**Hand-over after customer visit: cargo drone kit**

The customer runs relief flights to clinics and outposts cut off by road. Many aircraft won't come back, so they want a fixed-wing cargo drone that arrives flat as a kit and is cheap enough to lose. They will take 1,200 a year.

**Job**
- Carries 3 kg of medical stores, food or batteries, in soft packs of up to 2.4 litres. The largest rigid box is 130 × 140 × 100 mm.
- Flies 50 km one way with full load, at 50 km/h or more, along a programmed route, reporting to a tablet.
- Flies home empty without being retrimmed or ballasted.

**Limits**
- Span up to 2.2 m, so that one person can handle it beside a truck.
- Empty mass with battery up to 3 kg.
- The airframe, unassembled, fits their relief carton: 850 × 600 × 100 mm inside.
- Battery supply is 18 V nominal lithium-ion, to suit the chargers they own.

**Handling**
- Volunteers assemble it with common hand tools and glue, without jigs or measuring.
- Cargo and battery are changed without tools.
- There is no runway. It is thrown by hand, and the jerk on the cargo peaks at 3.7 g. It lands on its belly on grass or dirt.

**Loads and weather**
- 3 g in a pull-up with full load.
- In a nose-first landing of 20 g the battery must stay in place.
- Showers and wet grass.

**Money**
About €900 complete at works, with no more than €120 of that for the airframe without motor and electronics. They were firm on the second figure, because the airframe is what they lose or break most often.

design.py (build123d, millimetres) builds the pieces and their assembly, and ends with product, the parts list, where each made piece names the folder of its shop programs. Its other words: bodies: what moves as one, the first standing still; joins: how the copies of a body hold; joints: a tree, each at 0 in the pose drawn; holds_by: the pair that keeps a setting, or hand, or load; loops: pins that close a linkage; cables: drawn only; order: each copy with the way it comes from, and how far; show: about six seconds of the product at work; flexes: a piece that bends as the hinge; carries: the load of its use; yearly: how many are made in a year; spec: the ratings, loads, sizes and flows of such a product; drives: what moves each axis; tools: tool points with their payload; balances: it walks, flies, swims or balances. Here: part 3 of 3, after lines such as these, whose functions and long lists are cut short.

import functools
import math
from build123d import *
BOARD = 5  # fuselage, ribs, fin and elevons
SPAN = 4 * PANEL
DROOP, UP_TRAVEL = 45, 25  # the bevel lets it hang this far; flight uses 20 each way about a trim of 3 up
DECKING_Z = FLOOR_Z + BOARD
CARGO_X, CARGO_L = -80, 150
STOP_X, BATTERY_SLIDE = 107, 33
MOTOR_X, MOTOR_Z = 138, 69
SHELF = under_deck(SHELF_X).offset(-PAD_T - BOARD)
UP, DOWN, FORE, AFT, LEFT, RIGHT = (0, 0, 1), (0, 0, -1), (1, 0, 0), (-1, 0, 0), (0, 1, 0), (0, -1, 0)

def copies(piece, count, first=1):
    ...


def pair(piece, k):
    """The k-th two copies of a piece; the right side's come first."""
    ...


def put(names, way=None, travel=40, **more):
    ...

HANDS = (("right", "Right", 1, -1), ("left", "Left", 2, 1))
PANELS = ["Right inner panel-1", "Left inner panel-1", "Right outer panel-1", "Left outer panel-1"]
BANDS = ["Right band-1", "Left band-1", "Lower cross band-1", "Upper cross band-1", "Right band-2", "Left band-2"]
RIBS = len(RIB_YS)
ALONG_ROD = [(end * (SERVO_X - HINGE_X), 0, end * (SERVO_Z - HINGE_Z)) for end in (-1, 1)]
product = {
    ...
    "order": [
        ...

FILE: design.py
        {"group": "power board", "steps": [
            put("Power board-1"),
            put(["XT60 socket-1", "Link socket-1", *copies("Servo socket", 3)], FORE)]},
        {"group": "avionics", "steps": [
            put("Avionics tray-1"),
            put([*copies("Board screw", 4), *copies("Mounting pad", 3)], AFT),
            put([*copies("Board spacer", 4), *copies("Damping pad", 4)], FORE),
            put("@power board", FORE),
            put(copies("Board nut", 4), FORE),
            put(["Autopilot-1", "Telemetry radio-1", "Control receiver-1"], FORE),
            put(["XT60 plug-1", "Link plug-1", *copies("Servo plug", 3)], FORE)]},
        put("@avionics", path=[[32, 0, 0], [0, 0, 140]]),
        {"group": "controller", "steps": [put("Speed controller-1"), put(copies("Mounting pad", 2, 4), RIGHT), put(copies("Bullet plug", 3), FORE)]},
        put("@controller", path=[[0, 10, 0], [0, 0, 90]]),
        put("Battery-1", path=[[-BATTERY_SLIDE, 0, 0], [0, 0, 140]]),
        *[step for hand, name, k, side in HANDS for step in (
            {"group": f"{hand} spar", "steps": [put(f"Outer web-{k}"), put(f"Outer cap-{2 * k - 1}", DOWN), put(f"Outer cap-{2 * k}", UP)]},
            {"group": f"{hand} flap", "steps": [put(f"{name} elevon-1"), put(f"Horn plate-{k}", (1, 0, -1)), put(f"Horn-{k}", (1, 0, -1))]},
            {"group": f"{hand} link", "steps": [
                put(f"Pushrod-{k}"),
                *[put(pair(piece, k)[end], way) for piece in ("Lock nut", "Clevis") for end, way in enumerate(ALONG_ROD)]]},
            {"group": f"{hand} servo", "steps": [put([f"Servo case-{k}", f"Servo shaft-{k}"]), put(f"Servo arm-{k}", (0, side, 0)), put(f"Arm screw-{k}", (0, side, 0))]},
            {"group": f"{hand} servo plate", "steps": [put(f"Servo plate-{k}"), put(pair("T-nut", k), UP)]})],
        {"group": "wing", "steps": [
            put("Centre web-1"),
            put("Centre cap-1", DOWN),
            put("Centre cap-2", UP),
            put("@right spar", RIGHT),
            put("@left spar", LEFT),
            put(["Spar splice-1", "Spar splice-3", *copies("Nose rib", RIBS)], FORE),
            put(["Spar splice-2", "Spar splice-4", *copies("Rear rib", RIBS)], AFT),
            *[put(name, AFT) for name in copies("Rear spacer", 4)],
            put("@right servo plate", DOWN),
            put("@left servo plate", DOWN),
            *[put(name, RIGHT if "Right" in name else LEFT, SPAN / 2) for name in PANELS],
            put("Tip rib-1", RIGHT),
            put("Tip rib-2", LEFT),
            put(copies("Joint tape", 3), in_place="wound"),
            put(copies("Nose guard", 2), FORE),
            put("Edge guard-1", UP),
            *[step for hand, _, k, _ in HANDS for step in (
                put(f"@{hand} flap", AFT),
                put(f"Hinge tape-{k}", UP),
                put(f"@{hand} servo", DOWN),
                put(pair("Servo screw", k), DOWN),
                put(f"@{hand} link", DOWN))]]},
        put(copies("Servo plug", 2, 4), AFT, 15),
        put("@wing", UP, 340),
        {"group": "hatch", "steps": [put("Hatch-1"), put(pair("Hatch pad", 2), -SHELF.z_dir)]},
        put("@hatch", UP),
        put("Hatch tape-1", UP),
        *[put(name, in_place="wound") for name in BANDS],
        put("Drive washer-1", FORE),
        put("Propeller-1", FORE),
        put("Prop washer-1", FORE),
        put("Prop nut-1", FORE),
        put("XT60 socket-2", UP),
        put("XT60 plug-2", RIGHT, 10),
    ],
    "show": [
        {"move": {"right elevon": DROOP + 3, "left elevon": DROOP + 3}, "seconds": 1},
        {"move": {"propeller": 720, "right elevon": DROOP + 20, "left elevon": DROOP + 20}, "seconds": 1.2},
        {"move": {"propeller": 2160, "right elevon": DROOP + 20, "left elevon": DROOP - 20}, "seconds": 1.2, "steady": True},
        {"move": {"propeller": 3600, "right elevon": DROOP - 20, "left elevon": DROOP + 20}, "seconds": 1.4, "steady": True},
        {"move": {"propeller": 5040, "right elevon": DROOP + 3, "left elevon": DROOP + 3}, "seconds": 1.2, "steady": True},
    ],
    # with its battery and without cargo.
    "spec": {"grams": 2400, "size": [None, SPAN, None], "volts": 18, "loads": [
        {"on": "Cargo floor-1", "newtons": 90, "way": DOWN, "at": [CARGO_X, 0, DECKING_Z + BOARD]},  # the cargo at 3 g
        {"on": "Cargo bulkhead-1", "newtons": 110, "way": AFT},  # the cargo at launch, 3.7 g
        {"on": "Battery stop-1", "newtons": 145, "way": FORE},  # the pack in a nose-first landing, 20 g
        {"on": "Motor stator-1", "newtons": 33, "way": FORE, "at": [MOTOR_X, 0, MOTOR_Z]},  # standing thrust
        *[{"joint": f"{hand} elevon", "newton_metres": 0.16} for hand, *_ in HANDS]]},
}
